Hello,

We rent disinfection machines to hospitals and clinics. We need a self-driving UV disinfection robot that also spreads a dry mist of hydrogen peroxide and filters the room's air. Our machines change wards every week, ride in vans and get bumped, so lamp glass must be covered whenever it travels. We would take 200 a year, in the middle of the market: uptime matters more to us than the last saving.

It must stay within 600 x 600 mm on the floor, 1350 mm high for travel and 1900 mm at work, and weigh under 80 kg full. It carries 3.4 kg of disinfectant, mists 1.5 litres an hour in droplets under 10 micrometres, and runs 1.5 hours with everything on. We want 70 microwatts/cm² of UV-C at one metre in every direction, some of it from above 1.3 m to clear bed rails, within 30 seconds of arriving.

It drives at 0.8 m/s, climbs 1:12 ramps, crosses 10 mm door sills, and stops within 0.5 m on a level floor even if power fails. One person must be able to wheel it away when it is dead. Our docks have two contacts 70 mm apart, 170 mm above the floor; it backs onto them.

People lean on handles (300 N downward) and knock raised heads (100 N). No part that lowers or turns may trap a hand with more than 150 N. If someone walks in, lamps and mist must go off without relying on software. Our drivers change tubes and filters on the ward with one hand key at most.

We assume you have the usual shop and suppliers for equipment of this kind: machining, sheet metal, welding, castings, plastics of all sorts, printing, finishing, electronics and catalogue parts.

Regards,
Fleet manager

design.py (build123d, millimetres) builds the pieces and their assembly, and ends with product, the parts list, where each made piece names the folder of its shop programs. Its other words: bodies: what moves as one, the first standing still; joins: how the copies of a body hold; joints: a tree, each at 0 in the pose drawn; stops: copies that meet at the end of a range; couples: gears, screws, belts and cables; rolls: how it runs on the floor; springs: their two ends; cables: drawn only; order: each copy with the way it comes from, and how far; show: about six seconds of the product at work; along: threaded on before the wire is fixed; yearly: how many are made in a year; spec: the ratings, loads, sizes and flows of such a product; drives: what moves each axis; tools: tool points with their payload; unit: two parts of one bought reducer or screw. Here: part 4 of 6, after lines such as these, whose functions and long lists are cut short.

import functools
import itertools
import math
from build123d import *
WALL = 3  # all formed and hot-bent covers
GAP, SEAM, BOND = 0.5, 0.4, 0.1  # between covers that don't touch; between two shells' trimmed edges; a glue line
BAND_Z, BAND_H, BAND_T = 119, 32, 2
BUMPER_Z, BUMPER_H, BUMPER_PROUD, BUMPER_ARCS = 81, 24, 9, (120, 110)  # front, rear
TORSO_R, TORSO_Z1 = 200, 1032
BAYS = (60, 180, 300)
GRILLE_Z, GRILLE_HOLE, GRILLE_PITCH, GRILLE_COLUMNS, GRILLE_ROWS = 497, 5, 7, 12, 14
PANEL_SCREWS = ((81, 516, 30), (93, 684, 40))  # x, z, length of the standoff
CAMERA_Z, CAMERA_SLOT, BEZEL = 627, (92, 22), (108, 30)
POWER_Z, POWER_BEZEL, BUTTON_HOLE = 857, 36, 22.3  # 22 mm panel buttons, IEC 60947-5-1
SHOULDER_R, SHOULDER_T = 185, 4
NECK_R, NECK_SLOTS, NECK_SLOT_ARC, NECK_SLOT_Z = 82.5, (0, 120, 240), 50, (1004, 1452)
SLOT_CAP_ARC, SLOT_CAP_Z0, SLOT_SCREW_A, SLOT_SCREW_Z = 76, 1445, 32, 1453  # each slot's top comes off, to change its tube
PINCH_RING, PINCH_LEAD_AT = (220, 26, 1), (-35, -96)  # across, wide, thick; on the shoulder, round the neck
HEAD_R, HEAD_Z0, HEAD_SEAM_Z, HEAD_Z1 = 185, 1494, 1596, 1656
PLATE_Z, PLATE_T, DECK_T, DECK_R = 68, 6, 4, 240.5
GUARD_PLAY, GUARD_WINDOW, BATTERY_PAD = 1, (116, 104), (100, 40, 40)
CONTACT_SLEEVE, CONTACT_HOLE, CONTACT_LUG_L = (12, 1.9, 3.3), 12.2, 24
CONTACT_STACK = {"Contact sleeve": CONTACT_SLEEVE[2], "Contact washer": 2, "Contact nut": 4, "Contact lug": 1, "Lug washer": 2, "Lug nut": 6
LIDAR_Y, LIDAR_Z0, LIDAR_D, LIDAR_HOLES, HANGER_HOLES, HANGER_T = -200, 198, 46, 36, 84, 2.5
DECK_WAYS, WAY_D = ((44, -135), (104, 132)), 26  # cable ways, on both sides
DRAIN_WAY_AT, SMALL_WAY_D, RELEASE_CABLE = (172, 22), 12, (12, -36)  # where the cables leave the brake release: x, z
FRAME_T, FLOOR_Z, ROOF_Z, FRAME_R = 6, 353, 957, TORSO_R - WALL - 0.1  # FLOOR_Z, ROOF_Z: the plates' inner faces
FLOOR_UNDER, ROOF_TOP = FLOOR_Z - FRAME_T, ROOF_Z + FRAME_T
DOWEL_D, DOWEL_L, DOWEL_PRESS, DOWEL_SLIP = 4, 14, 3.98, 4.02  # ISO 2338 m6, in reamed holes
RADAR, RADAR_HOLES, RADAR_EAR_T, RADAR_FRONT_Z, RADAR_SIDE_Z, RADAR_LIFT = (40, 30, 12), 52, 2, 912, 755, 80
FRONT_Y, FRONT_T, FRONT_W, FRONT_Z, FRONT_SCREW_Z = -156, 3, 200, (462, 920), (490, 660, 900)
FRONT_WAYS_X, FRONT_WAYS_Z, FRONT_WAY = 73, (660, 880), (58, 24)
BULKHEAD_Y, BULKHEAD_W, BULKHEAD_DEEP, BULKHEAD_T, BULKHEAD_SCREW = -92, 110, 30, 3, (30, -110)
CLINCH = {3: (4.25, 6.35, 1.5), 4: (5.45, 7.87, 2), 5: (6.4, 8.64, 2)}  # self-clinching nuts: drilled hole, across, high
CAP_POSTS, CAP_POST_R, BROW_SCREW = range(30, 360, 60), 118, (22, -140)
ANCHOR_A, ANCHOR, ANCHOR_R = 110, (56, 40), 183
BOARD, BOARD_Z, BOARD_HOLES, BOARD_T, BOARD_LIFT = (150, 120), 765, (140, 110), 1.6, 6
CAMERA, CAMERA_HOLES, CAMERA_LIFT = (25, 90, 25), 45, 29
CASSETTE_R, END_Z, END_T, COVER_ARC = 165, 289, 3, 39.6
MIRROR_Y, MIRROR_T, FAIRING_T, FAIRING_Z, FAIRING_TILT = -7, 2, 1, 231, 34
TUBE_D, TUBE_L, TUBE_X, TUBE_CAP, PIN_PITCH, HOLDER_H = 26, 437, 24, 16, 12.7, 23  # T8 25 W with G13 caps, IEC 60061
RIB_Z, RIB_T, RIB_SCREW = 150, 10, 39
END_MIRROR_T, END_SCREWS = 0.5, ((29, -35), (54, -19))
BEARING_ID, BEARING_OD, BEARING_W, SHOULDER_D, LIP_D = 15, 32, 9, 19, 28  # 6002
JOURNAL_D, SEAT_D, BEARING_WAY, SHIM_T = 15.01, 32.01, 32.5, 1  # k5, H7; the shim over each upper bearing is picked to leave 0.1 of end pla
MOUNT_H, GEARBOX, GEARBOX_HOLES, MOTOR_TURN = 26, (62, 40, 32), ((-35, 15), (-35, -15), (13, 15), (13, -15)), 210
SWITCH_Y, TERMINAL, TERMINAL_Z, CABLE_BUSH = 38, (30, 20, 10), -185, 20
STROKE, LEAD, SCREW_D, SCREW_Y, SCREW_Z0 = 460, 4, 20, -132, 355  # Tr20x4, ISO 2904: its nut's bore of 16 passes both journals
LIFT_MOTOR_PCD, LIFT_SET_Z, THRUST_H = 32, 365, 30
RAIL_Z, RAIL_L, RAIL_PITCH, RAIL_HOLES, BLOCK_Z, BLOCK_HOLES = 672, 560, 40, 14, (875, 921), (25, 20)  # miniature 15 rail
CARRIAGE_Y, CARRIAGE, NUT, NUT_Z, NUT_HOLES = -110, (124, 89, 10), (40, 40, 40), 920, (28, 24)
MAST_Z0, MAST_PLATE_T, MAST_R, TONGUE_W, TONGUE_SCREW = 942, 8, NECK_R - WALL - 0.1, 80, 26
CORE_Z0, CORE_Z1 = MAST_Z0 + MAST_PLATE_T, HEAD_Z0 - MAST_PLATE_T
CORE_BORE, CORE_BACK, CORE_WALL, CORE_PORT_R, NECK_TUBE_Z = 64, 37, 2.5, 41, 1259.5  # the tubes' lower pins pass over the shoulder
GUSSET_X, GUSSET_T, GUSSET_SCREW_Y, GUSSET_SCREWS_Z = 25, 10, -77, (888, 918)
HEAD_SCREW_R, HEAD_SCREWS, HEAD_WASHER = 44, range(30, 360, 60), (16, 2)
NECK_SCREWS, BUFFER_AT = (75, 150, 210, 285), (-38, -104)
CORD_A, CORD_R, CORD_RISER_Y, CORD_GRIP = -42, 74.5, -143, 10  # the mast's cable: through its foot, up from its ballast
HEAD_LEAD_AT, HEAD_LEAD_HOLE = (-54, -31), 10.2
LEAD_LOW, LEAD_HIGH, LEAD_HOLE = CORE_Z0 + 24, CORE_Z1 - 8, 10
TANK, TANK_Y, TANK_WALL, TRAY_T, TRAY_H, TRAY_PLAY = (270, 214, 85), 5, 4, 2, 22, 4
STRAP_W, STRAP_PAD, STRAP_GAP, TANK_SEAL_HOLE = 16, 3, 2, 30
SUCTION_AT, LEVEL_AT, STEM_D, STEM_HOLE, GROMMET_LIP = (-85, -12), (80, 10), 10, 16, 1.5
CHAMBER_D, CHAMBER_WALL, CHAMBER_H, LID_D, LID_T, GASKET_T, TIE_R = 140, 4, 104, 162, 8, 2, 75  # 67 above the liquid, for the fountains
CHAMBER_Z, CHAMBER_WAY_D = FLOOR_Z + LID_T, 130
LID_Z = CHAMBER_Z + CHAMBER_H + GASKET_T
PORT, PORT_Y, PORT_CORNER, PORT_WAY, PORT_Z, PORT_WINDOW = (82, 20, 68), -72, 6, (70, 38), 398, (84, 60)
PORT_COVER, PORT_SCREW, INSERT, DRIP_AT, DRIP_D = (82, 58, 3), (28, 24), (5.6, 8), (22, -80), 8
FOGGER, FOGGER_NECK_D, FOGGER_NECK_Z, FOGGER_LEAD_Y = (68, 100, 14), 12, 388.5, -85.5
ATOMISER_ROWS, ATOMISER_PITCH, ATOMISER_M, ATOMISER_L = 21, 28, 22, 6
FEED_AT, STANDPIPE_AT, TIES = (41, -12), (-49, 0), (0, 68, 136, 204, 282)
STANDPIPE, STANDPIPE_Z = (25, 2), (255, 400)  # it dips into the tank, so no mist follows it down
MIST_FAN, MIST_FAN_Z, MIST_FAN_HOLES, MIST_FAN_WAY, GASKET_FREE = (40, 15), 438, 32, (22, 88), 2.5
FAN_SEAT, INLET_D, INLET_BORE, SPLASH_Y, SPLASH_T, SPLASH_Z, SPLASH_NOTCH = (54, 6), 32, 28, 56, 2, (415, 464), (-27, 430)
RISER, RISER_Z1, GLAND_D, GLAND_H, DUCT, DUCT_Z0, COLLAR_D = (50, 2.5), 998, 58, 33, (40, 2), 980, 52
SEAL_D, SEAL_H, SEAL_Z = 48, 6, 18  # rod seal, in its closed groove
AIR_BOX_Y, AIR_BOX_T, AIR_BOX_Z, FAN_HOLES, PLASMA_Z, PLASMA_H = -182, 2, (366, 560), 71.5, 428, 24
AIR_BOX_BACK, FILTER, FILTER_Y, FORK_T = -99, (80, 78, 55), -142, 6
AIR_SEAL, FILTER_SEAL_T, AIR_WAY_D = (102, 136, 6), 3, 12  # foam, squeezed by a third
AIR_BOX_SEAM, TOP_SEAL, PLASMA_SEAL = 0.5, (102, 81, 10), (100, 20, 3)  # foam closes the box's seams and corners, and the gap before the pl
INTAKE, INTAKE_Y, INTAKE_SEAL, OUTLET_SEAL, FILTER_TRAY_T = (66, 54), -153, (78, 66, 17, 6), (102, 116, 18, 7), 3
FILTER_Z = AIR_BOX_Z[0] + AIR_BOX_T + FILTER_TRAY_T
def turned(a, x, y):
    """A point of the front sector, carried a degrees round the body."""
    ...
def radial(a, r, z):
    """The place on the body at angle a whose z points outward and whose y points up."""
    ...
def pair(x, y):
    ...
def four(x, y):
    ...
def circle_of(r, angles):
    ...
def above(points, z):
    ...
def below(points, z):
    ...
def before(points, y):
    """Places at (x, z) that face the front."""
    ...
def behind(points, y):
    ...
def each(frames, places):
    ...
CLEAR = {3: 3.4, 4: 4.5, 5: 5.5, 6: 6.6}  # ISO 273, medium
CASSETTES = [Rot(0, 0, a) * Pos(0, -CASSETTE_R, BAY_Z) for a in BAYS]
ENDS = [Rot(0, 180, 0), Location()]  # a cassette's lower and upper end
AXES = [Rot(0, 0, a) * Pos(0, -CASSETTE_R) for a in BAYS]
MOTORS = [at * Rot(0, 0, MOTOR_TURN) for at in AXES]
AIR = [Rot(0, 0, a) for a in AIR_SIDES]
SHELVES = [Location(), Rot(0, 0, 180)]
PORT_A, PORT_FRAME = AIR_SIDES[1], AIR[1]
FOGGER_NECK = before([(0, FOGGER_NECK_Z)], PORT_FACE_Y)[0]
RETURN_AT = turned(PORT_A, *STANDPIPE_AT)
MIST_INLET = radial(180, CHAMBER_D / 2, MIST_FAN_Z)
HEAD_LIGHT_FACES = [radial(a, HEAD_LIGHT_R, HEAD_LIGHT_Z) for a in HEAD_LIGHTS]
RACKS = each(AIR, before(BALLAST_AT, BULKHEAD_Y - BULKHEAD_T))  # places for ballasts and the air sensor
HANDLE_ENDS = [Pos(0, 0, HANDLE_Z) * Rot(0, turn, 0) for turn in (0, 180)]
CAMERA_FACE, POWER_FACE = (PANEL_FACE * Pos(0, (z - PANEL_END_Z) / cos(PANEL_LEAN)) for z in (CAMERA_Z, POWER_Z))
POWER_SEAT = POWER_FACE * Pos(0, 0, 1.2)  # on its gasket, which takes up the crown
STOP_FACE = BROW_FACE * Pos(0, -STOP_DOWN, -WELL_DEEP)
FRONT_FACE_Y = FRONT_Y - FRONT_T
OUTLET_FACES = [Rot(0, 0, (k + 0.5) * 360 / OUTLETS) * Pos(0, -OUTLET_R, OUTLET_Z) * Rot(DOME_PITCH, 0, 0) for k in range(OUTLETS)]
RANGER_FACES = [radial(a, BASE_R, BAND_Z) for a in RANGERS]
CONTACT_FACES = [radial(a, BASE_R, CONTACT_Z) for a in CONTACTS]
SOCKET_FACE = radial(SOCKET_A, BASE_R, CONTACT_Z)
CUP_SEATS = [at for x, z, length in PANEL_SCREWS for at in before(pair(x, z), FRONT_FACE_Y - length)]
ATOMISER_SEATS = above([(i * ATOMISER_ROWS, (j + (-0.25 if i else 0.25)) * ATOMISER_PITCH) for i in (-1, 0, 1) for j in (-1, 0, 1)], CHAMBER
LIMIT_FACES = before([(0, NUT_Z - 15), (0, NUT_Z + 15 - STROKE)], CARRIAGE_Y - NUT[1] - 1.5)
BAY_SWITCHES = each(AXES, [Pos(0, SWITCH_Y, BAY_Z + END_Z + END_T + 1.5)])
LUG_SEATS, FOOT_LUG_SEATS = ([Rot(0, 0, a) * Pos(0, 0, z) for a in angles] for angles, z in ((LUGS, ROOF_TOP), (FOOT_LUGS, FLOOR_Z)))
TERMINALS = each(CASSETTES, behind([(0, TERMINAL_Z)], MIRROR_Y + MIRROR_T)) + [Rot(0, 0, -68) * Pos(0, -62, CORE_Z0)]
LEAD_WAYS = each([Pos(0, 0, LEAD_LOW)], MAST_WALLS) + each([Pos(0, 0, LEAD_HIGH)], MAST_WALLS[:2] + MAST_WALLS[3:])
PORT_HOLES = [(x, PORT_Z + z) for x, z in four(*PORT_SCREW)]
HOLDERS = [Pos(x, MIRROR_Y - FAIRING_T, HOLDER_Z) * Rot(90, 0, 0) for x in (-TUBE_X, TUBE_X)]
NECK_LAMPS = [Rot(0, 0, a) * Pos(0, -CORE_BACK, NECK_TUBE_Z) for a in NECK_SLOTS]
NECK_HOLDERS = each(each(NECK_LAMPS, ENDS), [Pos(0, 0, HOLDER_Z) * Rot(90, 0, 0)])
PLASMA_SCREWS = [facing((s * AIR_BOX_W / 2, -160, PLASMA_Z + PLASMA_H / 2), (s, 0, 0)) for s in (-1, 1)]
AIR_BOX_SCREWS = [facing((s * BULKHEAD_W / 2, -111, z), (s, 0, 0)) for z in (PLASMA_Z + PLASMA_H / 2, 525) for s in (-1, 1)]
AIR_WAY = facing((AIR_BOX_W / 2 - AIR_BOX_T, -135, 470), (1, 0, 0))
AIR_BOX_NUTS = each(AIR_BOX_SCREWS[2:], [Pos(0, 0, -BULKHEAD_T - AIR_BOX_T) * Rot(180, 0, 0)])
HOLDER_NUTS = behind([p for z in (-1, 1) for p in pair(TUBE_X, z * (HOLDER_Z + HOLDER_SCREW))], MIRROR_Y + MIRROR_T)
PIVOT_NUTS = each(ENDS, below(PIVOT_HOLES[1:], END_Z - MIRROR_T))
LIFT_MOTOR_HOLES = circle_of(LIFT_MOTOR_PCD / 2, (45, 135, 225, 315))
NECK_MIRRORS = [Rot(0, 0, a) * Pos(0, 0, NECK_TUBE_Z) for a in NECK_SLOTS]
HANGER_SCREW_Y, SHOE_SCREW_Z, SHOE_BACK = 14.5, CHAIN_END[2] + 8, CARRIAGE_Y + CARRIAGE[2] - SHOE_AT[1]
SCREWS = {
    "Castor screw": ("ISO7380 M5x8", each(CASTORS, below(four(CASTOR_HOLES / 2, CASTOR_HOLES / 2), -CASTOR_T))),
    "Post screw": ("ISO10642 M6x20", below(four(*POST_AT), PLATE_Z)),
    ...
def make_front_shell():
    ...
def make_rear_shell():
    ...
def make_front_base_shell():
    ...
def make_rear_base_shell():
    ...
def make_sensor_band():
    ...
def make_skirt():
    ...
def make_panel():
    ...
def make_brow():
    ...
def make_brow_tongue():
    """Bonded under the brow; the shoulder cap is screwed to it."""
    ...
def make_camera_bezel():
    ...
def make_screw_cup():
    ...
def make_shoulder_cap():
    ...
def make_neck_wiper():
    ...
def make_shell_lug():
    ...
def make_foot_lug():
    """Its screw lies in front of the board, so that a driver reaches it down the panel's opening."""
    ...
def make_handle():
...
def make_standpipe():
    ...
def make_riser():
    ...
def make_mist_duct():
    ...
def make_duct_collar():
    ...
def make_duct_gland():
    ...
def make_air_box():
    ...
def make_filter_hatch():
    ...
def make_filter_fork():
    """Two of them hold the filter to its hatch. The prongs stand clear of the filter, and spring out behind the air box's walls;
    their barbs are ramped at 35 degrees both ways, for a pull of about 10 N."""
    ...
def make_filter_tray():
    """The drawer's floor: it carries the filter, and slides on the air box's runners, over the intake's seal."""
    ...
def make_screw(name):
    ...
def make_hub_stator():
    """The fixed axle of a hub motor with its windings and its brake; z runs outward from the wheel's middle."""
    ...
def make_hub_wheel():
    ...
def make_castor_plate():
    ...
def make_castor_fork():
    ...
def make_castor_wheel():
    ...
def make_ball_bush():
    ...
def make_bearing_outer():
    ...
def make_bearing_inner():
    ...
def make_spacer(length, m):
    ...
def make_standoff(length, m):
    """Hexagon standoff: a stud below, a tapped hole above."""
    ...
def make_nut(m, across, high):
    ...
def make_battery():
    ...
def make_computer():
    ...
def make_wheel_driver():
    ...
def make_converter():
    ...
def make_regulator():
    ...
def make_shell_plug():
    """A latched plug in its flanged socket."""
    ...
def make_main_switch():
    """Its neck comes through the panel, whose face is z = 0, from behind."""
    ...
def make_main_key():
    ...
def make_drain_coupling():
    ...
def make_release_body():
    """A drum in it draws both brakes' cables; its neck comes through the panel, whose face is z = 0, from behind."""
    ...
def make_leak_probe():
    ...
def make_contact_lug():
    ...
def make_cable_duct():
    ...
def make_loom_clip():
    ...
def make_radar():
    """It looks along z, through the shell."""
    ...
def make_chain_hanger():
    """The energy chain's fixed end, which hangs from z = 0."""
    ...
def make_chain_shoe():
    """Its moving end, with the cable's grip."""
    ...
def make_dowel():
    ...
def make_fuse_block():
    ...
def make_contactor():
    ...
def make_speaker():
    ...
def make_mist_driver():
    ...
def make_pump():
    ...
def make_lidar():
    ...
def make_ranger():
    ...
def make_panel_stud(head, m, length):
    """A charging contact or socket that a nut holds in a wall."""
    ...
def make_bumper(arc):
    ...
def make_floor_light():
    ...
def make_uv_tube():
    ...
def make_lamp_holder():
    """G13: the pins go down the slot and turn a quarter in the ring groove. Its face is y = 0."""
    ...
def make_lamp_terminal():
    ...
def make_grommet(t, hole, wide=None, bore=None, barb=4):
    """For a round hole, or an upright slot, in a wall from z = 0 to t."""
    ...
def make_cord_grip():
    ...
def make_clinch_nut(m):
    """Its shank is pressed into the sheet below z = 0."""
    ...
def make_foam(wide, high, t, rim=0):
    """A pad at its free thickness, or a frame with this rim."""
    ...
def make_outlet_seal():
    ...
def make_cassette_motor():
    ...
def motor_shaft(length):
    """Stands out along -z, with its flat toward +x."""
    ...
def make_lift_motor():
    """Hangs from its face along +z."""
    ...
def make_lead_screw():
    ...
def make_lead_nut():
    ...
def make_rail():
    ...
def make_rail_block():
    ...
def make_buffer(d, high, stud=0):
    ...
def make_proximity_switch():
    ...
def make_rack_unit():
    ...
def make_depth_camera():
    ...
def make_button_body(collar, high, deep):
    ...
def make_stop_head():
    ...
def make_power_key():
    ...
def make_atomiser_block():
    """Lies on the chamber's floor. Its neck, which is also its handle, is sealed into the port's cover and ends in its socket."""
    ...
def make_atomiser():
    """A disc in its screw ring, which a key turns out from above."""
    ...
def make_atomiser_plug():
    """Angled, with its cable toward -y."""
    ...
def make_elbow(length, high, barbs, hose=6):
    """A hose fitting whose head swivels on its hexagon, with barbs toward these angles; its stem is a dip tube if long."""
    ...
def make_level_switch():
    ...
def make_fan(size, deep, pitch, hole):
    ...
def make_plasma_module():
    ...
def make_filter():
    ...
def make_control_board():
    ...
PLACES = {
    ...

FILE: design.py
    "Lower buffer": above([BUFFER_AT], FLOOR_Z),
    "Upper buffer": above([(0, -98)], CORE_Z0),
    "Limit switch": LIMIT_FACES,
    "Switch nut": [at * Pos(0, 0, z) for z in (0.5, 4.5 + FRONT_T) for at in LIMIT_FACES] + each(AXES, [Pos(0, SWITCH_Y, ROOF_TOP)]),
    "Carriage plate": [Location()],
    "Gusset": above(pair(GUSSET_X, 0), 0),
    "Mast foot": [Location()],
    "Mast core": [Location()],
    "Lead grommet": LEAD_WAYS,
    "Mast top": [Location()],
    "Neck cover": [Location()],
    "Neck rib": [Rot(0, 0, a) * Pos(0, 0, SLOT_SCREW_Z) for a in BAYS],
    "Slot cap": [Rot(0, 0, a) for a in NECK_SLOTS],
    "Neck mirror": NECK_MIRRORS,
    "Head light": HEAD_LIGHT_FACES,
    "Light nut": each(HEAD_LIGHT_FACES, [Pos(0, 0, -WALL - 4.6)]),
    "Gland nut": above([HEAD_LEAD_AT], HEAD_Z0 - 3),
    "Head bowl": [Location()],
    "Head washer": above(circle_of(HEAD_SCREW_R, HEAD_SCREWS), HEAD_Z0 + WALL),
    "Head dome": [Location()],
    "Mist outlet": each(OUTLET_FACES, [Pos(0, 0, BOND)]),
    "Filler cap": [Pos(0, 0, HEAD_Z1)],
    "Mist duct": [Pos(0, 0, DUCT_Z0)],
    "Duct collar": [Pos(0, 0, HEAD_Z0 - 12)],
    "Chamber floor": [Location()],
    "Chamber wall": [PORT_FRAME * Pos(0, 0, CHAMBER_Z)],
    "Port frame": [PORT_FRAME],
    "Port insert": each([PORT_FRAME], behind(PORT_HOLES, PORT_Y)),
    "Port gasket": [PORT_FRAME * Pos(0, PORT_Y - GASKET_T)],
    "Port cover": [PORT_FRAME],

    "Chamber gasket": [Pos(0, 0, LID_Z - GASKET_FREE)],
    "Chamber lid": [Location()],
    "Tie washer": above(circle_of(TIE_R, TIES), LID_Z + LID_T),
    "Tie nut": above(circle_of(TIE_R, TIES), LID_Z + LID_T + 0.8),
    "Standpipe": above([RETURN_AT], STANDPIPE_Z[0]),
    "Riser": [Pos(0, 0, LID_Z)],
    "Duct gland": [Pos(0, 0, RISER_Z1 - 12)],
    "Duct seal": [Pos(0, 0, RISER_Z1 - 12 + SEAL_Z)],
    "Atomiser block": [PORT_FRAME],
    "Atomiser": each([PORT_FRAME], ATOMISER_SEATS),
    "Atomiser nut": [PORT_FRAME * FOGGER_NECK],
    "Atomiser plug": [PORT_FRAME * FOGGER_NECK],
    "Feed elbow": below([turned(PORT_A, *FEED_AT)], FLOOR_Z),
    "Fan seat": [MIST_INLET],
    "Splash plate": [Location()],
    "Mist fan": [MIST_INLET * Pos(0, 0, FAN_SEAT[1])],
    "Air box": AIR,
    "Air box nut": each(AIR, AIR_BOX_NUTS),
    "Air grommet": each(AIR, [AIR_WAY]),
    "Air seal": each(AIR, before([(0, PLASMA_Z + 1 + AIR_SEAL[1] / 2)], BULKHEAD_Y - BULKHEAD_T)),
    "Top seal": each(AIR, [Pos(0, (AIR_BOX_Y + AIR_BOX_BACK) / 2, AIR_BOX_Z[1] - AIR_BOX_T - TOP_SEAL[2])]),
    "Plasma seal": each(AIR, behind([(0, PLASMA_Z + PLASMA_H / 2)], AIR_BOX_Y + AIR_BOX_T)),
    "Intake seal": each(AIR, [Pos(0, INTAKE_Y, FLOOR_Z)]),
    "Outlet seal": each(AIR, before([(0, GRILLE_Z)], AIR_BOX_Y)),
    "Air fan": each(AIR, behind([(0, GRILLE_Z)], AIR_BOX_Y + AIR_BOX_T)),
    "Plasma module": AIR,
    "Filter hatch": AIR,
    "Filter fork": each(AIR, [Pos(0, 0, z) for z in (FILTER_Z + 1, FILTER_Z + FILTER[2] - FORK_T - 14)]),
    "Filter tray": each(AIR, [Pos(0, 0, FILTER_Z - FILTER_TRAY_T)]),
    "Filter": each(AIR, [Pos(0, FILTER_Y, FILTER_Z)]),
    "Filter seal": each(AIR, [Pos(0, FILTER_Y, FILTER_Z + FILTER[2])]),
    "Ballast": RACKS[:5],
    "Air sensor": RACKS[5:6],
    "Control board": before([(0, BOARD_Z)], FRONT_FACE_Y - BOARD_LIFT),
    "Board spacer": [at * Pos(0, 0, -BOARD_LIFT - BOARD_T) for at in SCREWS["Board screw"][1]],
    "Depth camera": before([(0, CAMERA_Z)], FRONT_FACE_Y - CAMERA_LIFT),
    "Camera spacer": before([(0, CAMERA_Z + s * CAMERA_HOLES / 2) for s in (-1, 1)], FRONT_FACE_Y),
    "Short standoff": before(pair(*PANEL_SCREWS[0][:2]), FRONT_FACE_Y),
    "Long standoff": before(pair(*PANEL_SCREWS[1][:2]) + pair(RADAR_HOLES / 2, RADAR_FRONT_Z), FRONT_FACE_Y),
    "Shoulder standoff": above(circle_of(CAP_POST_R, CAP_POSTS), ROOF_TOP),
    "Reflector": CASSETTES,
    "Holder nut": each(CASSETTES, HOLDER_NUTS),
    "Pivot nut": each(CASSETTES, PIVOT_NUTS),
    "Cassette end": each(each(CASSETTES, ENDS), [Pos(0, 0, END_Z)]),
    "End mirror": each(each(CASSETTES, ENDS), [Pos(0, 0, END_Z - END_MIRROR_T)]),
    "Cable bush": each(each(CASSETTES, ENDS[:1]), [Pos(0, 0, END_Z)]),
    "Pivot": each(each(CASSETTES, ENDS), [Pos(0, 0, END_Z + END_T)]),
    "Fairing": each(CASSETTES, ENDS),
    "Lamp cover": CASSETTES,
    "Cover rib": each(CASSETTES, [Pos(0, 0, -RIB_Z), Pos(0, 0, RIB_Z)]),
    "Lamp holder": each(each(CASSETTES, ENDS), HOLDERS) + NECK_HOLDERS,
    "UV lamp": each(CASSETTES, above(pair(TUBE_X, MIRROR_Y - FAIRING_T - HOLDER_H), 0)) + each(NECK_LAMPS, [Pos(0, -HOLDER_H)]),
    "Lamp terminal": TERMINALS,
    "Motor mount": each(MOTORS, [Pos(0, 0, ROOF_TOP)]),
    "Cassette motor": each(MOTORS, [Pos(0, 0, ROOF_TOP + MOUNT_H)]),
    "Cassette motor shaft": each(MOTORS, [Pos(0, 0, ROOF_TOP + MOUNT_H)]),
    "Bay switch": BAY_SWITCHES,
    "Front base shell": [Location()],
    "Rear base shell": [Location()],
    "Sensor band": SHELVES,
    "Ranger": RANGER_FACES,
    "Ranger nut": each(RANGER_FACES, [Pos(0, 0, -BAND_T - WALL - 3.25)]),
    "Front bumper": [Location()],
    "Rear bumper": [Rot(0, 0, 180)],
    "Charging contact": CONTACT_FACES,
    **{name: each(CONTACT_FACES, [Pos(0, 0, -depth)]) for name, depth in zip(CONTACT_STACK, itertools.accumulate(CONTACT_STACK.values()))},
    "Charging socket": [SOCKET_FACE],
    "Socket nut": [SOCKET_FACE * Pos(0, 0, -WALL - 3.25)],
    "Front shell": [Location()],
    "Rear shell": [Location()],
    "Shell lug": LUG_SEATS,
    "Foot lug": FOOT_LUG_SEATS,
    "Handle": HANDLE_ENDS[:1],
    "Handle foot": HANDLE_ENDS,
    "Handle anchor": each(HANDLE_ENDS, [Rot(0, 0, ANCHOR_A)]),
    "Panel": [Location()],
    "Screw cup": CUP_SEATS,
    "Camera bezel": [CAMERA_FACE * Pos(0, 0, GAP)],
    "Power button": [POWER_SEAT],
    "Button gasket": [POWER_SEAT * Pos(0, 0, -1.5)],
    "Power key": [POWER_SEAT],
    "Button nut": [POWER_FACE * Pos(0, 0, -WALL - 3.3), STOP_FACE * Pos(0, 0, -WALL - 3)],
    "Brow": [Location()],
    "Brow tongue": [Location()],
    "Stop button": [STOP_FACE],
    "Stop head": [STOP_FACE],
    "Shoulder cap": [Location()],
    "Neck wiper": [Pos(0, 0, TORSO_Z1 - SHOULDER_T - 3)],
    "Pinch ring": [Pos(0, 0, TORSO_Z1)],
    **{name: places for name, (_, places) in SCREWS.items()},
}


def copies(name, piece):
    return [at * piece for at in PLACES[name]]


if __name__ == "__main__":
    assembly = Compound(children=[
        *copies("Base plate", make_base_plate()),  # Base plate
        *copies("Skirt", make_skirt()),  # Skirt
        *copies("Floor light", make_floor_light()),  # Floor light
        *copies("Castor plate", make_castor_plate()),  # Castor plate
        *copies("Castor fork", make_castor_fork()),  # Castor fork
        *copies("Castor wheel", make_castor_wheel()),  # Castor wheel
        *copies("Guide post", make_guide_post()),  # Guide post
        *copies("Wheel carrier", make_wheel_carrier()),  # Wheel carrier
        *copies("Ball bush", make_ball_bush()),  # Ball bush
        *copies("Wheel spring", make_wheel_spring()),  # Wheel spring
        *copies("Axle cap", make_axle_cap()),  # Axle cap
        *copies("Axle beam", make_axle_beam()),  # Axle beam
        *copies("Hub stator", make_hub_stator()),  # Hub stator
        *copies("Hub wheel", make_hub_wheel()),  # Hub wheel
        *copies("Deck post", make_deck_post()),  # Deck post
        *copies("Battery", make_battery()),  # Battery
        *copies("Battery pad", make_foam(*BATTERY_PAD)),  # Battery pad
        *copies("Battery guard", make_battery_guard()),  # Battery guard
        *copies("Electronics shelf", make_electronics_shelf()),  # Electronics shelf
        *copies("Computer", make_computer()),  # Computer
        *copies("Wheel driver", make_wheel_driver()),  # Wheel driver
        *copies("Converter", make_converter()),  # Converter
        *copies("Fuse block", make_fuse_block()),  # Fuse block
        *copies("Branch fuses", make_fuse_block()),  # Branch fuses
        *copies("Contactor", make_contactor()),  # Contactor
        *copies("Speaker", make_speaker()),  # Speaker
        *copies("Shell bracket", make_shell_bracket()),  # Shell bracket
        *copies("Deck", make_deck()),  # Deck
        *copies("Deck grommet", make_grommet(DECK_T, WAY_D)),  # Deck grommet
        *copies("Drain grommet", make_grommet(DECK_T, SMALL_WAY_D)),  # Drain grommet
        *copies("Regulator", make_regulator()),  # Regulator
        *copies("Shell plug", make_shell_plug()),  # Shell plug
        *copies("Service bracket", make_service_bracket()),  # Service bracket
        *copies("Main switch", make_main_switch()),  # Main switch
        *copies("Main key", make_main_key()),  # Main key
        *copies("Drain coupling", make_drain_coupling()),  # Drain coupling
        *copies("Release body", make_release_body()),  # Release body
        *copies("Release key", make_main_key()),  # Release key
        *copies("Service nut", make_nut(22, 25, 3)),  # Service nut
        *copies("Lidar", make_lidar()),  # Lidar
        *copies("Lidar hanger", make_lidar_hanger()),  # Lidar hanger
        *copies("Lidar hood", make_lidar_hood()),  # Lidar hood
        *copies("Slot baffle", make_slot_baffle()),  # Slot baffle
        *copies("Torso stand", make_torso_stand()),  # Torso stand
        *copies("Drip tray", make_drip_tray()),  # Drip tray
        *copies("Tank rail", make_tank_rail()),  # Tank rail
        *copies("Pump pad", make_pump_pad()),  # Pump pad
        *copies("Leak probe", make_leak_probe()),  # Leak probe
        *copies("Tank", make_tank()),  # Tank
        *copies("Tank strap", make_tank_strap()),  # Tank strap
        *copies("Strap pad", make_foam(TANK[0] - 40, STRAP_W, STRAP_PAD)),  # Strap pad
        *copies("Tank seal", make_grommet(TANK_WALL, TANK_SEAL_HOLE, bore=STANDPIPE[0] - 0.8)),  # Tank seal
        *copies("Stem seal", make_grommet(TANK_WALL, STEM_HOLE, bore=STEM_D - 0.8, barb=2)),  # Stem seal
        *copies("Overflow", make_elbow(TANK_WALL + 2 * GROMMET_LIP, 8, (270,), 8)),  # Overflow
        *copies("Spill pipe", make_spill_pipe()),  # Spill pipe
        *copies("Suction lance", make_elbow(TANK[2] - TANK_WALL, 7, (270,))),  # Suction lance
        *copies("Level switch", make_level_switch()),  # Level switch
        *copies("Pump", make_pump()),  # Pump
        *copies("Mist driver", make_mist_driver()),  # Mist driver
        *copies("Frame floor", make_frame_floor()),  # Frame floor
        *copies("Frame grommet", make_grommet(FRAME_T, WAY_D)),  # Frame grommet
        *copies("Floor grommet", make_grommet(FRAME_T, SMALL_WAY_D)),  # Floor grommet
        *copies("Cable duct", make_cable_duct()),  # Cable duct
        *copies("Loom clip", make_loom_clip()),  # Loom clip
        *copies("Pillar", make_pillar()),  # Pillar
        *copies("Pillar dowel", make_dowel()),  # Pillar dowel
        *copies("Stop pin", make_dowel()),  # Stop pin
        *copies("Seam post", make_seam_post()),  # Seam post
        *copies("Bulkhead", make_bulkhead()),  # Bulkhead
        *copies("Bulkhead nut", make_clinch_nut(5)),  # Bulkhead nut
        *copies("Frame roof", make_frame_roof()),  # Frame roof
        *copies("Front plate", make_front_plate()),  # Front plate
        *copies("Slot grommet", make_grommet(FRONT_T, *FRONT_WAY)),  # Slot grommet
        *copies("Cord grip", make_cord_grip()),  # Cord grip
        *copies("Chain hanger", make_chain_hanger()),  # Chain hanger
        *copies("Chain shoe", make_chain_shoe()),  # Chain shoe
        *copies("Radar", make_radar()),  # Radar
        *copies("Radar standoff", make_standoff(RADAR_LIFT, 3)),  # Radar standoff
        *copies("Bearing housing", make_bearing_housing()),  # Bearing housing
        *copies("Thrust housing", make_thrust_housing()),  # Thrust housing
        *copies("Bearing outer", make_bearing_outer()),  # Bearing outer
        *copies("Bearing inner", make_bearing_inner()),  # Bearing inner
        *copies("Bearing shim", tube(BEARING_OD - 0.2, 1.9, SHIM_T)),  # Bearing shim
        *copies("Lift motor", make_lift_motor()),  # Lift motor
        *copies("Lift motor shaft", motor_shaft(22)),  # Lift motor shaft
        *copies("Lead screw", make_lead_screw()),  # Lead screw
        *copies("Lead nut", make_lead_nut()),  # Lead nut
        *copies("Rail", make_rail()),  # Rail
        *copies("Rail block", make_rail_block()),  # Rail block
        *copies("Lower buffer", make_buffer(20, MAST_Z0 - CARRIAGE[1] - STROKE - FLOOR_Z, 6)),  # Lower buffer
        *copies("Upper buffer", make_buffer(10, ROOF_Z - CORE_Z0)),  # Upper buffer
        *copies("Limit switch", make_proximity_switch()),  # Limit switch
        *copies("Switch nut", make_nut(8, 13, 4)),  # Switch nut
        *copies("Carriage plate", make_carriage_plate()),  # Carriage plate
        *copies("Gusset", make_gusset()),  # Gusset
        *copies("Mast foot", make_mast_foot()),  # Mast foot
        *copies("Mast core", make_mast_core()),  # Mast core
        *copies("Lead grommet", make_grommet(CORE_WALL, LEAD_HOLE)),  # Lead grommet
        *copies("Mast top", make_mast_top()),  # Mast top
        *copies("Neck cover", make_neck_cover()),  # Neck cover
        *copies("Neck rib", make_neck_rib()),  # Neck rib
        *copies("Slot cap", make_slot_cap()),  # Slot cap
        *copies("Neck mirror", make_neck_mirror()),  # Neck mirror
        *copies("Head light", make_panel_stud(14, 8, 16)),  # Head light
        *copies("Light nut", make_nut(8, 13, 4)),  # Light nut
        *copies("Gland nut", make_nut(CORD_GRIP, 13, 3)),  # Gland nut
        *copies("Head bowl", make_head_bowl()),  # Head bowl
        *copies("Head washer", tube(HEAD_WASHER[0], 5.4, HEAD_WASHER[1])),  # Head washer
        *copies("Head dome", make_head_dome()),  # Head dome
        *copies("Mist outlet", make_mist_outlet()),  # Mist outlet
        *copies("Filler cap", make_filler_cap()),  # Filler cap
        *copies("Mist duct", make_mist_duct()),  # Mist duct
        *copies("Duct collar", make_duct_collar()),  # Duct collar
        *copies("Chamber floor", make_chamber_floor()),  # Chamber floor
        *copies("Chamber wall", make_chamber_wall()),  # Chamber wall
        *copies("Port frame", make_port_frame()),  # Port frame
        *copies("Port insert", tube(INSERT[0], (INSERT[0] - 4) / 2, INSERT[1])),  # Port insert
        *copies("Port gasket", make_port_gasket()),  # Port gasket
        *copies("Port cover", make_port_cover()),  # Port cover
        *copies("Chamber gasket", make_chamber_gasket()),  # Chamber gasket
        *copies("Chamber lid", make_chamber_lid()),  # Chamber lid
        *copies("Tie washer", tube(9, 2.35, 0.8)),  # Tie washer
        *copies("Tie nut", make_nut(4, 7, 3.2)),  # Tie nut
        *copies("Standpipe", make_standpipe()),  # Standpipe
        *copies("Riser", make_riser()),  # Riser
        *copies("Duct gland", make_duct_gland()),  # Duct gland
        *copies("Duct seal", tube(SEAL_D + 0.4, 4.6, SEAL_H)),  # Duct seal
        *copies("Atomiser", make_atomiser()),  # Atomiser
        *copies("Atomiser block", make_atomiser_block()),  # Atomiser block
        *copies("Atomiser nut", make_nut(FOGGER_NECK_D, 17, 3)),  # Atomiser nut
        *copies("Atomiser plug", make_atomiser_plug()),  # Atomiser plug
        *copies("Feed elbow", make_elbow(LID_T, 15, (90, 270))),  # Feed elbow
        *copies("Fan seat", make_fan_seat()),  # Fan seat
        *copies("Splash plate", make_splash_plate()),  # Splash plate
        *copies("Mist fan", make_fan(*MIST_FAN, MIST_FAN_HOLES, CLEAR[3])),  # Mist fan
        *copies("Air box", make_air_box()),  # Air box
        *copies("Air box nut", make_clinch_nut(4)),  # Air box nut
        *copies("Air grommet", make_grommet(AIR_BOX_T, AIR_WAY_D, bore=4)),  # Air grommet
        *copies("Air seal", make_foam(*AIR_SEAL)),  # Air seal
        *copies("Top seal", make_foam(*TOP_SEAL)),  # Top seal
        *copies("Plasma seal", make_foam(*PLASMA_SEAL)),  # Plasma seal
        *copies("Intake seal", make_foam(*INTAKE_SEAL)),  # Intake seal
        *copies("Outlet seal", make_outlet_seal()),  # Outlet seal
        *copies("Air fan", make_fan(80, 25, FAN_HOLES, 4)),  # Air fan
        *copies("Plasma module", make_plasma_module()),  # Plasma module
        *copies("Filter hatch", make_filter_hatch()),  # Filter hatch
        *copies("Filter fork", make_filter_fork()),  # Filter fork
        *copies("Filter tray", make_filter_tray()),  # Filter tray
        *copies("Filter", make_filter()),  # Filter
        *copies("Filter seal", make_foam(*FILTER[:2], FILTER_SEAL_T, 5)),  # Filter seal
        *copies("Ballast", make_rack_unit()),  # Ballast
        *copies("Air sensor", make_rack_unit()),  # Air sensor
        *copies("Control board", make_control_board()),  # Control board
        *copies("Board spacer", make_spacer(BOARD_LIFT, 3)),  # Board spacer
        *copies("Depth camera", make_depth_camera()),  # Depth camera
        *copies("Camera spacer", make_spacer(CAMERA_LIFT, 3)),  # Camera spacer
        *copies("Short standoff", make_standoff(PANEL_SCREWS[0][2], 3)),  # Short standoff
        *copies("Long standoff", make_standoff(PANEL_SCREWS[1][2], 3)),  # Long standoff
        *copies("Shoulder standoff", make_standoff(TORSO_Z1 - SHOULDER_T - ROOF_TOP, 4)),  # Shoulder standoff
        *copies("Reflector", make_reflector()),  # Reflector
        *copies("Holder nut", make_clinch_nut(3)),  # Holder nut
        *copies("Pivot nut", make_clinch_nut(4)),  # Pivot nut
        *copies("Cassette end", make_cassette_end()),  # Cassette end
        *copies("End mirror", make_end_mirror()),  # End mirror
        *copies("Cable bush", tube(CABLE_BUSH, 6.5, END_T)),  # Cable bush
        *copies("Pivot", make_pivot()),  # Pivot
        *copies("Fairing", make_fairing()),  # Fairing
        *copies("Lamp cover", make_lamp_cover()),  # Lamp cover
        *copies("Cover rib", make_cover_rib()),  # Cover rib
        *copies("Lamp holder", make_lamp_holder()),  # Lamp holder
        *copies("UV lamp", make_uv_tube()),  # UV lamp
        *copies("Lamp terminal", make_lamp_terminal()),  # Lamp terminal
        *copies("Motor mount", make_motor_mount()),  # Motor mount
        *copies("Cassette motor", make_cassette_motor()),  # Cassette motor
        *copies("Cassette motor shaft", motor_shaft(15)),  # Cassette motor shaft
        *copies("Bay switch", make_proximity_switch()),  # Bay switch
        *copies("Front base shell", make_front_base_shell()),  # Front base shell
        *copies("Rear base shell", make_rear_base_shell()),  # Rear base shell
        *copies("Sensor band", make_sensor_band()),  # Sensor band
        *copies("Ranger", make_ranger()),  # Ranger
        *copies("Ranger nut", make_nut(16, 19, 3)),  # Ranger nut
        *copies("Front bumper", make_bumper(BUMPER_ARCS[0])),  # Front bumper
        *copies("Rear bumper", make_bumper(BUMPER_ARCS[1])),  # Rear bumper
        *copies("Charging contact", make_panel_stud(26, 8, 22)),  # Charging contact
        *copies("Contact sleeve", tube(*CONTACT_SLEEVE)),  # Contact sleeve
        *copies("Contact washer", tube(24, 7.8, CONTACT_STACK["Contact washer"])),  # Contact washer
        *copies("Contact nut", make_nut(8, 13, CONTACT_STACK["Contact nut"])),  # Contact nut
        *copies("Contact lug", make_contact_lug()),  # Contact lug
        *copies("Lug washer", tube(18, 4.8, CONTACT_STACK["Lug washer"])),  # Lug washer
        *copies("Lug nut", make_nut(8, 13, CONTACT_STACK["Lug nut"])),  # Lug nut
        *copies("Charging socket", make_panel_stud(20, 16, 16)),  # Charging socket
        *copies("Socket nut", make_nut(16, 19, 3)),  # Socket nut
        *copies("Front shell", make_front_shell()),  # Front shell
        *copies("Rear shell", make_rear_shell()),  # Rear shell
        *copies("Shell lug", make_shell_lug()),  # Shell lug
        *copies("Foot lug", make_foot_lug()),  # Foot lug
        *copies("Handle", make_handle()),  # Handle
        *copies("Handle foot", make_handle_foot()),  # Handle foot
        *copies("Handle anchor", make_handle_anchor()),  # Handle anchor
        *copies("Panel", make_panel()),  # Panel
        *copies("Screw cup", make_screw_cup()),  # Screw cup
        *copies("Camera bezel", make_camera_bezel()),  # Camera bezel
        *copies("Power button", make_button_body(POWER_BEZEL, 2.2, 30)),  # Power button
        *copies("Button gasket", tube(28, 2.95, 1.5)),  # Button gasket
        *copies("Power key", make_power_key()),  # Power key
        *copies("Button nut", make_nut(22, 25, 3)),  # Button nut
        *copies("Brow", make_brow()),  # Brow
        *copies("Brow tongue", make_brow_tongue()),  # Brow tongue
        *copies("Stop button", make_button_body(29, 5, 28)),  # Stop button
        *copies("Stop head", make_stop_head()),  # Stop head
        *copies("Shoulder cap", make_shoulder_cap()),  # Shoulder cap
        *copies("Neck wiper", make_neck_wiper()),  # Neck wiper
        *copies("Pinch ring", tube(*PINCH_RING)),  # Pinch ring
        *copies("Castor screw", make_screw("Castor screw")),  # Castor screw
        *copies("Post screw", make_screw("Post screw")),  # Post screw
        *copies("Guide foot screw", make_screw("Guide foot screw")),  # Guide foot screw
        *copies("Guide top screw", make_screw("Guide top screw")),  # Guide top screw
        *copies("Axle screw", make_screw("Axle screw")),  # Axle screw
        *copies("Guard screw", make_screw("Guard screw")),  # Guard screw
        *copies("Shelf screw", make_screw("Shelf screw")),  # Shelf screw
        *copies("Computer screw", make_screw("Computer screw")),  # Computer screw
        *copies("Power unit screw", make_screw("Power unit screw")),  # Power unit screw
        *copies("Bracket screw", make_screw("Bracket screw")),  # Bracket screw
        *copies("Band screw", make_screw("Band screw")),  # Band screw
        *copies("Lidar screw", make_screw("Lidar screw")),  # Lidar screw
        *copies("Hanger screw", make_screw("Hanger screw")),  # Hanger screw
        *copies("Baffle screw", make_screw("Baffle screw")),  # Baffle screw
        *copies("Hood screw", make_screw("Hood screw")),  # Hood screw
        *copies("Stand stud", make_screw("Stand stud")),  # Stand stud
        *copies("Strap screw", make_screw("Strap screw")),  # Strap screw
        *copies("Deck unit screw", make_screw("Deck unit screw")),  # Deck unit screw
        *copies("Pump screw", make_screw("Pump screw")),  # Pump screw
        *copies("Hung unit screw", make_screw("Hung unit screw")),  # Hung unit screw
        *copies("Service screw", make_screw("Service screw")),  # Service screw
        *copies("Stand screw", make_screw("Stand screw")),  # Stand screw
        *copies("Pillar foot screw", make_screw("Pillar foot screw")),  # Pillar foot screw
        *copies("Pillar top screw", make_screw("Pillar top screw")),  # Pillar top screw
        *copies("Seam foot screw", make_screw("Seam foot screw")),  # Seam foot screw
        *copies("Seam top screw", make_screw("Seam top screw")),  # Seam top screw
        *copies("Radar screw", make_screw("Radar screw")),  # Radar screw
        *copies("Chain hanger screw", make_screw("Chain hanger screw")),  # Chain hanger screw
        *copies("Chain shoe screw", make_screw("Chain shoe screw")),  # Chain shoe screw
        *copies("Bulkhead foot screw", make_screw("Bulkhead foot screw")),  # Bulkhead foot screw
        *copies("Bulkhead top screw", make_screw("Bulkhead top screw")),  # Bulkhead top screw
        *copies("Lower housing screw", make_screw("Lower housing screw")),  # Lower housing screw
        *copies("Thrust housing screw", make_screw("Thrust housing screw")),  # Thrust housing screw
        *copies("Upper housing screw", make_screw("Upper housing screw")),  # Upper housing screw
        *copies("Lift motor screw", make_screw("Lift motor screw")),  # Lift motor screw
        *copies("Lift set screw", make_screw("Lift set screw")),  # Lift set screw
        *copies("Rail screw", make_screw("Rail screw")),  # Rail screw
        *copies("Block screw", make_screw("Block screw")),  # Block screw
        *copies("Nut screw", make_screw("Nut screw")),  # Nut screw
        *copies("Tongue screw", make_screw("Tongue screw")),  # Tongue screw
        *copies("Gusset top screw", make_screw("Gusset top screw")),  # Gusset top screw
        *copies("Gusset screw", make_screw("Gusset screw")),  # Gusset screw
        *copies("Core foot screw", make_screw("Core foot screw")),  # Core foot screw
        *copies("Core top screw", make_screw("Core top screw")),  # Core top screw
        *copies("Neck holder screw", make_screw("Neck holder screw")),  # Neck holder screw
        *copies("Neck screw", make_screw("Neck screw")),  # Neck screw
        *copies("Mirror screw", make_screw("Mirror screw")),  # Mirror screw
        *copies("Slot cap screw", make_screw("Slot cap screw")),  # Slot cap screw
        *copies("Head screw", make_screw("Head screw")),  # Head screw
        *copies("Tie rod", make_screw("Tie rod")),  # Tie rod
        *copies("Mist fan screw", make_screw("Mist fan screw")),  # Mist fan screw
        *copies("Port screw", make_screw("Port screw")),  # Port screw
        *copies("Fan screw", make_screw("Fan screw")),  # Fan screw
        *copies("Plasma screw", make_screw("Plasma screw")),  # Plasma screw
        *copies("Air box screw", make_screw("Air box screw")),  # Air box screw
        *copies("Ballast screw", make_screw("Ballast screw")),  # Ballast screw
        *copies("Front plate screw", make_screw("Front plate screw")),  # Front plate screw
        *copies("Board screw", make_screw("Board screw")),  # Board screw
        *copies("Camera screw", make_screw("Camera screw")),  # Camera screw
        *copies("Pivot screw", make_screw("Pivot screw")),  # Pivot screw
        *copies("Stop screw", make_screw("Stop screw")),  # Stop screw
        *copies("End mirror screw", make_screw("End mirror screw")),  # End mirror screw
        *copies("Holder screw", make_screw("Holder screw")),  # Holder screw
        *copies("Rib screw", make_screw("Rib screw")),  # Rib screw
        *copies("Cassette motor screw", make_screw("Cassette motor screw")),  # Cassette motor screw
        *copies("Pivot set screw", make_screw("Pivot set screw")),  # Pivot set screw
        *copies("Anchor screw", make_screw("Anchor screw")),  # Anchor screw
        *copies("Lug screw", make_screw("Lug screw")),  # Lug screw
        *copies("Hem screw", make_screw("Hem screw")),  # Hem screw
        *copies("Handle screw", make_screw("Handle screw")),  # Handle screw
        *copies("Panel screw", make_screw("Panel screw")),  # Panel screw
        *copies("Brow screw", make_screw("Brow screw")),  # Brow screw
        *copies("Shoulder screw", make_screw("Shoulder screw")),  # Shoulder screw
    ])


# ---- The product
COARSE = {3: 0.5, 4: 0.7, 5: 0.8, 6: 1, 8: 1.25, 10: 1.5, 12: 1.75, 16: 2}
UP, DOWN, FORE, AFT = (0, 0, 1), (0, 0, -1), (0, -1, 0), (0, 1, 0)


def xyz(at, x=0, y=0, z=0):
    return [round(v, 3) + 0.0 for v in (at * Pos(x, y, z)).position]


def way(at, x=0, y=0, z=1):
    return [round(v, 5) + 0.0 for v in (at * Pos(x, y, z)).position - at.position]


def made(material, finish, **words):
    return {"material": material, "finish": finish, **words}


def bought(name, material, finish, grams, threads=()):
    return {"bought": name, "material": material, "finish": finish, "grams": grams, **({"threads": threads} if threads else {})}


def tapped(d, places, depth, pitch=None):
    return [{"male": False, "d": d, "pitch": pitch or COARSE[d], "from": xyz(at), "to": xyz(at, z=-depth)} for at in places]


def studs(d, z0, z1, pitch=None):
    return [{"male": True, "d": d, "pitch": pitch or COARSE[d], "from": [0, 0, z0], "to": [0, 0, z1]}]


FOGGER_NAME = "submersible ultrasonic atomiser, potted block with nine screw-in 20 mm discs, 1.7 MHz, 20 W each, neck M12 x 1, FKM seals"
PIECES = {
    "Base plate": made("mild steel S235", "black paint"),
    "Skirt": made("mild steel S235", "black paint"),
    "Floor light": bought("LED strip 12 V 3 W, red, self-adhesive", "silicone", "red plastic", 25),

    "Castor plate": bought("swivel castor, top plate 60 x 60, 50 x 20 rubber, offset 18, 40 kg", "zinc steel", "zinc steel", 86),
    "Castor fork": bought("swivel castor, top plate 60 x 60, 50 x 20 rubber, offset 18, 40 kg", "zinc steel", "zinc steel", 93),
    "Castor wheel": bought("swivel castor, top plate 60 x 60, 50 x 20 rubber, offset 18, 40 kg", "rubber", "grey", 33),
    "Guide post": made("steel C45", "ground steel"),
    "Wheel carrier": made("aluminium 6061-T6", "aluminium"),
    "Ball bush": bought("linear ball bush LM12LUU, 12 x 21 x 57", "bearing steel", "ground steel", 80),
    "Wheel spring": made("spring steel", "blackened steel"),
    "Axle cap": made("aluminium 6061-T6", "aluminium"),
    "Axle beam": made("aluminium 6061-T6", "aluminium"),
    "Hub stator": bought("hub motor 6.5 inch, brushless 24 V 150 W, 5 N m, spring-applied brake 3 N m with cable release, Hall sensors and 1024-line encoder, solid tyre", "steel", "steel", 1800),
    "Hub wheel": bought("hub motor 6.5 inch, brushless 24 V 150 W, 5 N m, spring-applied brake 3 N m with cable release, Hall sensors and 1024-line encoder, solid tyre", "aluminium", "black rubber", 1600),
    "Deck post": made("aluminium 6061-T6", "aluminium"),
    "Battery": bought("battery pack lithium-ion 25.2 V 40 Ah with protection board, switch input, thermistor and a diode in its charge lead", "ABS", "#28508c plastic", 6800),
    "Battery pad": bought("foam pad 100 x 40 x 40, self-adhesive", "foam", "black rubber", 16),
    "Battery guard": made("galvanised steel DX51D", "zinc steel"),
    "Electronics shelf": made("aluminium 5052-H32", "aluminium"),
    "Computer": bought("fanless navigation computer 12 V 25 W with WiFi, USB, CAN, RS-485 and audio output", "aluminium", "dark grey paint", 950),
    "Wheel driver": bought("two-channel hub motor driver 20 to 36 V, 15 A rated, 30 A peak, two brake outputs, CAN", "aluminium", "black paint", 430),
    "Converter": bought("DC-DC converter 18 to 36 V in, 12 V 5 A out", "aluminium", "aluminium", 140),
    "Fuse block": bought("fuse block 32 V with minus bar and fuses of 40 A, 20 A, 7.5 A and 5 A", "PA6", "black plastic", 80),
    "Branch fuses": bought("fuse block 32 V with minus bar and two plus bars, fuses of 30 A and 30 A, and of 15 A, 15 A, 7.5 A and 5 A", "PA6", "black plastic", 80),
    "Contactor": bought("contactor 100 A with terminal studs, coil 18 to 32 V 3 W", "PA6", "black plastic", 200),
    "Speaker": bought("boxed speaker 8 ohm 3 W", "ABS", "black plastic", 60),
    "Shell bracket": made("mild steel S235", "zinc steel"),
    "Deck": made("aluminium 5052-H32", "black paint"),
    "Deck grommet": bought("cable grommet for a 26 mm hole in 4 mm", "rubber EPDM", "black rubber", 2),
    "Drain grommet": bought("cable grommet for a 12 mm hole in 4 mm", "rubber EPDM", "black rubber", 1),
    "Regulator": bought("buck-boost DC-DC converter 18 to 36 V in, 24 V 25 A out, potted", "aluminium", "aluminium", 750),
    "Shell plug": bought("latching plug and flanged socket, 2 poles of 25 A, 2 of 10 A and 6 for signals", "PA6", "black plastic", 35),
    "Service bracket": made("aluminium 5052-H32", "aluminium"),
    "Main switch": bought("battery isolator switch 100 A, neck M22 x 1, quarter-turn key", "PA6", "black plastic", 110, studs(22, 0, 8, 1)),
    "Main key": bought("battery isolator switch 100 A, neck M22 x 1, quarter-turn key", "PA6", "red plastic", 5),
    "Drain coupling": bought("self-sealing panel quick coupling M22 x 1, 6 mm hose, FKM seals", "PP", "white plastic", 12, studs(22, 0, -14, 1)),
    "Release body": bought("freewheel control, neck M22 x 1, quarter-turn key with detents, two Bowden cables and a switch", "PA6", "black plastic", 90, studs(22, 0, 8, 1)),
    "Release key": bought("freewheel control, neck M22 x 1, quarter-turn key with detents, two Bowden cables and a switch", "PA6", "yellow plastic", 6),
    "Service nut": bought("panel nut M22 x 1", "brass", "nickel", 5, tapped(22, [Pos(0, 0, 3)], 3, 1)),
    "Lidar": bought("lidar 270 degrees, 10 m, 12 V 4 W", "PC", "black plastic", 130, tapped(3, below(pair(LIDAR_HOLES / 2, 0), 0), 6)),
    "Lidar hanger": made("aluminium 5052-H32", "aluminium"),
    "Lidar hood": made("aluminium 5052-H32", "white paint"),
    "Slot baffle": made("aluminium 5052-H32", "black paint"),
    "Torso stand": made("aluminium 6061-T6", "aluminium"),
    "Drip tray": made("ABS", "light grey plastic"),
    "Tank rail": made("ABS", "light grey plastic"),
    "Pump pad": made("ABS", "light grey plastic"),
    "Leak probe": bought("potted leak probe, 10 to 30 V, NPN open-collector output closed while dry, self-adhesive", "PVC", "black plastic", 8),
    "Tank": made("HDPE", "#e8e8dc plastic"),
    "Tank strap": made("stainless steel 304", "stainless steel"),
    "Strap pad": bought("foam tape 16 x 3, self-adhesive", "foam", "black rubber", 1),
    "Tank seal": bought("sealing grommet for a 25 mm pipe, in a 30 mm hole in 4 mm", "rubber FKM", "black rubber", 4),
    "Stem seal": bought("sealing grommet for a 10 mm stem, in a 16 mm hole in 4 mm", "rubber FKM", "black rubber", 2),
    "Overflow": bought("push-in vent elbow, stem 10, 8 mm hose", "PP", "white plastic", 3),
    "Spill pipe": made("ABS", "light grey plastic"),
    "Suction lance": bought("push-in suction elbow with dip tube, stem 10, 6 mm hose", "PP", "white plastic", 8),
    "Level switch": bought("push-in level probe, stem 10, 10 to 30 V, with NPN open-collector outputs for low and full", "PP", "white plastic", 18),
    "Pump": bought("peristaltic pump 24 V 5 W, 250 ml a minute", "PP", "#3c6eb4 plastic", 150),
    "Mist driver": bought("nine-channel atomiser oscillator 24 V 200 W, with enable input and dry-run cut-out", "aluminium", "aluminium", 300),
    "Frame floor": made("aluminium 5052-H32", "aluminium"),
    "Frame grommet": bought("cable grommet for a 26 mm hole in 6 mm", "rubber EPDM", "black rubber", 2),
    "Floor grommet": bought("cable grommet for a 12 mm hole in 6 mm", "rubber EPDM", "black rubber", 1),
    "Cable duct": bought("wiring duct 20 x 30 with lid, 210 long, self-adhesive", "PVC", "light grey plastic", 35),
    "Loom clip": bought("latching cable clip 16 x 16, self-adhesive", "PA6", "black plastic", 2),
    "Pillar": made("aluminium 6061-T6", "aluminium"),
    "Pillar dowel": {"bought": f"ISO2338 {DOWEL_D}x{DOWEL_L}", "finish": "stainless steel"},
    "Stop pin": {"bought": f"ISO2338 {DOWEL_D}x{DOWEL_L}", "finish": "stainless steel"},
    "Seam post": made("aluminium 6061-T6", "aluminium"),
    "Bulkhead": made("aluminium 5052-H32", "aluminium"),
    "Bulkhead nut": bought("self-clinching nut M5", "stainless steel 303", "stainless steel", 1, tapped(5, [Pos(0, 0, CLINCH[5][2])], CLINCH[5][2] + 1.4)),
    "Frame roof": made("aluminium 5052-H32", "aluminium"),
    "Front plate": made("aluminium 5052-H32", "aluminium"),
    "Slot grommet": bought("oval cable grommet for a 58 x 24 slot in 3 mm", "rubber EPDM", "black rubber", 3),
    "Cord grip": bought("cable gland M10 x 1, for 4 to 6 mm, IP68, with FKM insert and O-ring", "stainless steel 316", "stainless steel", 8, studs(CORD_GRIP, 0, -6, 1)),  # the head's stands in the disinfectant
    "Chain hanger": bought("energy chain 10 x 12, bend radius 48, 690 long: fixed end, with half of the links", "PA6", "black plastic", 35, tapped(4, [Pos(0, HANGER_SCREW_Y)], 8)),
    "Chain shoe": bought("energy chain 10 x 12, bend radius 48, 690 long: moving end, with half of the links", "PA6", "black plastic", 35),
    "Radar": bought("radar presence sensor 24 GHz, 150 degrees, 8 m, 10 to 30 V, with a contact that is closed while nobody is there", "ABS", "dark grey plastic", 20),
    "Radar standoff": bought("hexagon standoff M3 x 80, male-female", "brass", "brass", 16, studs(3, 0, -6) + tapped(3, [Pos(0, 0, RADAR_LIFT)], 10)),
    "Bearing housing": made("aluminium 6061-T6", "aluminium"),
    "Thrust housing": made("aluminium 6061-T6", "aluminium"),
    "Bearing outer": {"bought": "BEARING 6002"},
    "Bearing inner": {"bought": "BEARING 6002"},
    "Bearing shim": bought("housing shim washer 28 x 31.8 x 1", "steel", "steel", 1),
    "Lift motor": bought("planetary gear motor 42 mm, 24 V, 420 rpm, 0.8 N m, encoder", "steel", "steel", 620, tapped(4, below(LIFT_MOTOR_HOLES, 0), 8)),
    "Lift motor shaft": bought("planetary gear motor 42 mm, 24 V, 420 rpm, 0.8 N m, encoder", "steel", "steel", 12),
    "Lead screw": bought("lead screw Tr20x4, ends machined, with bronze block nut", "stainless steel 304", "stainless steel", 1200, tapped(4, [radial(45, BEARING_ID / 2, LIFT_SET_Z)], 3.5)),
    "Lead nut": bought("lead screw Tr20x4, ends machined, with bronze block nut", "phosphor bronze", "bronze", 430, tapped(5, [at * Pos(0, 0, -CARRIAGE[2]) for at in SCREWS["Nut screw"][1]], 12)),
    "Rail": bought("profile rail and carriage miniature 15, standard, 560 long, 4.61 kN, stainless", "stainless steel 420", "ground steel", 594),
    "Rail block": bought("profile rail and carriage miniature 15, standard, 560 long, 4.61 kN, stainless", "stainless steel 420", "ground steel", 59, tapped(3, above(four(BLOCK_HOLES[0] / 2, BLOCK_HOLES[1] / 2), 16), 5)),
    "Lower buffer": bought("rubber buffer 20 x 40, stud M6", "rubber", "black rubber", 22, studs(6, 0, -FRAME_T)),
    "Upper buffer": {"bought": "rubber foot 10 x 7, self-adhesive", "material": "rubber", "finish": "black rubber", "grams": 1},
    "Limit switch": bought("inductive proximity switch M8 x 1, 10 to 30 V, NPN open collector, 4 mm on all metals", "nickel brass", "nickel", 14, studs(8, 0, 30, 1)),
    "Switch nut": {"bought": "ISO4035 M8x1"},
    "Carriage plate": made("aluminium 6061-T6", "aluminium"),
    "Gusset": made("aluminium 6061-T6", "aluminium"),
    "Mast foot": made("aluminium 6061-T6", "aluminium"),
    "Mast core": made("aluminium 6063-T6", "aluminium"),
    "Lead grommet": bought("cable grommet for a 10 mm hole, 7 mm bore", "silicone", "black rubber", 0.5),
    "Mast top": made("aluminium 6061-T6", "aluminium"),
    "Neck cover": made("ABS", "white paint"),
    "Neck rib": made("ABS", "white plastic"),
    "Slot cap": made("ABS", "white paint"),
    "Neck mirror": made("aluminium 5052-H32", "polished aluminium"),
    "Head light": bought("LED signal lamp M8 x 1, blue, 24 V 0.5 W, IP67, with seal", "PC", "#5a3cff plastic", 4, studs(8, 0, -16, 1)),
    "Light nut": {"bought": "ISO4035 M8x1", "finish": "stainless steel"},
    "Gland nut": bought("panel nut M10 x 1", "brass", "nickel", 2, tapped(CORD_GRIP, [Pos(0, 0, 3)], 3, 1)),
    "Head bowl": made("ABS", "white paint"),
    "Head washer": bought("bonded sealing washer 5.2 x 16, EPDM face", "stainless steel 316", "stainless steel", 2),
    "Head dome": made("ABS", "white paint"),
    "Mist outlet": made("ABS", "white plastic"),
    "Filler cap": made("PA12", "#f0ecd8 plastic"),
    "Mist duct": made("PVC", "light grey plastic"),
    "Duct collar": made("PVC", "light grey plastic"),
    "Chamber floor": made("PP", "#dcdcd2 plastic"),
    "Chamber wall": made("PP", "#dcdcd2 plastic"),
    "Port frame": made("PP", "#dcdcd2 plastic"),
    "Port insert": bought("knurled heat-set insert M4 x 8, for a hole of 5.6", "stainless steel 316", "stainless steel", 0.8, tapped(4, [Pos(0, 0, INSERT[1])], INSERT[1])),
    "Port gasket": made("silicone", "#b4503c rubber"),
    "Port cover": made("stainless steel 316", "stainless steel"),
    "Chamber gasket": made("silicone", "#b4503c rubber"),
    "Chamber lid": made("PP", "#dcdcd2 plastic"),
    "Tie washer": {"bought": "ISO7089 M4", "finish": "stainless steel"},
    "Tie nut": {"bought": "ISO4032 M4", "finish": "stainless steel"},
    "Standpipe": made("PP", "#dcdcd2 plastic"),
    "Riser": made("PP", "#dcdcd2 plastic"),
    "Duct gland": made("PP", "#dcdcd2 plastic"),
    "Duct seal": bought("rod seal 40 x 48 x 6, FKM", "rubber FKM", "black rubber", 4),
    "Atomiser": bought(FOGGER_NAME, "stainless steel 316", "stainless steel", 12, studs(ATOMISER_M, 0, -ATOMISER_L, 1)),
    "Atomiser block": bought(FOGGER_NAME, "stainless steel 316", "stainless steel", 300, tapped(ATOMISER_M, ATOMISER_SEATS, ATOMISER_L, 1)
                             + [{"male": True, "d": FOGGER_NECK_D, "pitch": 1, "from": xyz(FOGGER_NECK, z=-PORT_COVER[2]), "to": xyz(FOGGER_NECK, z=10)}]),
    "Atomiser nut": bought("panel nut M12 x 1", "stainless steel 316", "stainless steel", 3, tapped(FOGGER_NECK_D, [Pos(0, 0, 3)], 3, 1)),
    "Atomiser plug": bought("angled plug M12 x 1, 17 poles, IP67", "PA6", "black plastic", 12, tapped(FOGGER_NECK_D, [Pos(0, 0, 11)], 7.5, 1)),
    "Feed elbow": bought("swivel hose tee M10, 6 mm hose", "PP", "white plastic", 6, studs(10, 0, -LID_T)),
    "Fan seat": made("PP", "#dcdcd2 plastic"),
    "Splash plate": made("PP", "#dcdcd2 plastic"),
    "Mist fan": bought("fan 40 x 15, 24 V 4 W, IP68", "PBT", "black plastic", 30),
    "Air box": made("aluminium 5052-H32", "aluminium"),
    "Air box nut": bought("self-clinching nut M4", "stainless steel 303", "stainless steel", 0.7, tapped(4, [Pos(0, 0, CLINCH[4][2])], CLINCH[4][2] + 1.4)),
    "Air grommet": bought("sealing grommet for a 4 mm cable, in a 12 mm hole in 2 mm", "silicone", "black rubber", 0.5),
    "Air seal": bought("closed-cell foam pad 102 x 136 x 6, self-adhesive", "foam", "black rubber", 8),
    "Top seal": bought("closed-cell foam pad 102 x 81 x 10, self-adhesive", "foam", "black rubber", 8),
    "Plasma seal": bought("foam tape 20 x 3, self-adhesive", "foam", "black rubber", 0.6),
    "Intake seal": bought("foam tape 6 x 17, self-adhesive", "foam", "black rubber", 3),
    "Outlet seal": bought("soft foam tape 7 x 18, self-adhesive", "foam", "black rubber", 4),
    "Air fan": bought("fan 80 x 25, 24 V 4 W", "PBT", "black plastic", 90, tapped(4, below(four(FAN_HOLES / 2, FAN_HOLES / 2), 0), 25)),
    "Plasma module": bought("plasma air module 24 V 8 W with its high-voltage supply", "PC", "dark grey plastic", 220, tapped(4, [at * Pos(0, 0, -2) for at in PLASMA_SCREWS] + [at * Pos(0, 0, -5) for at in AIR_BOX_SCREWS[:2]], 6)),
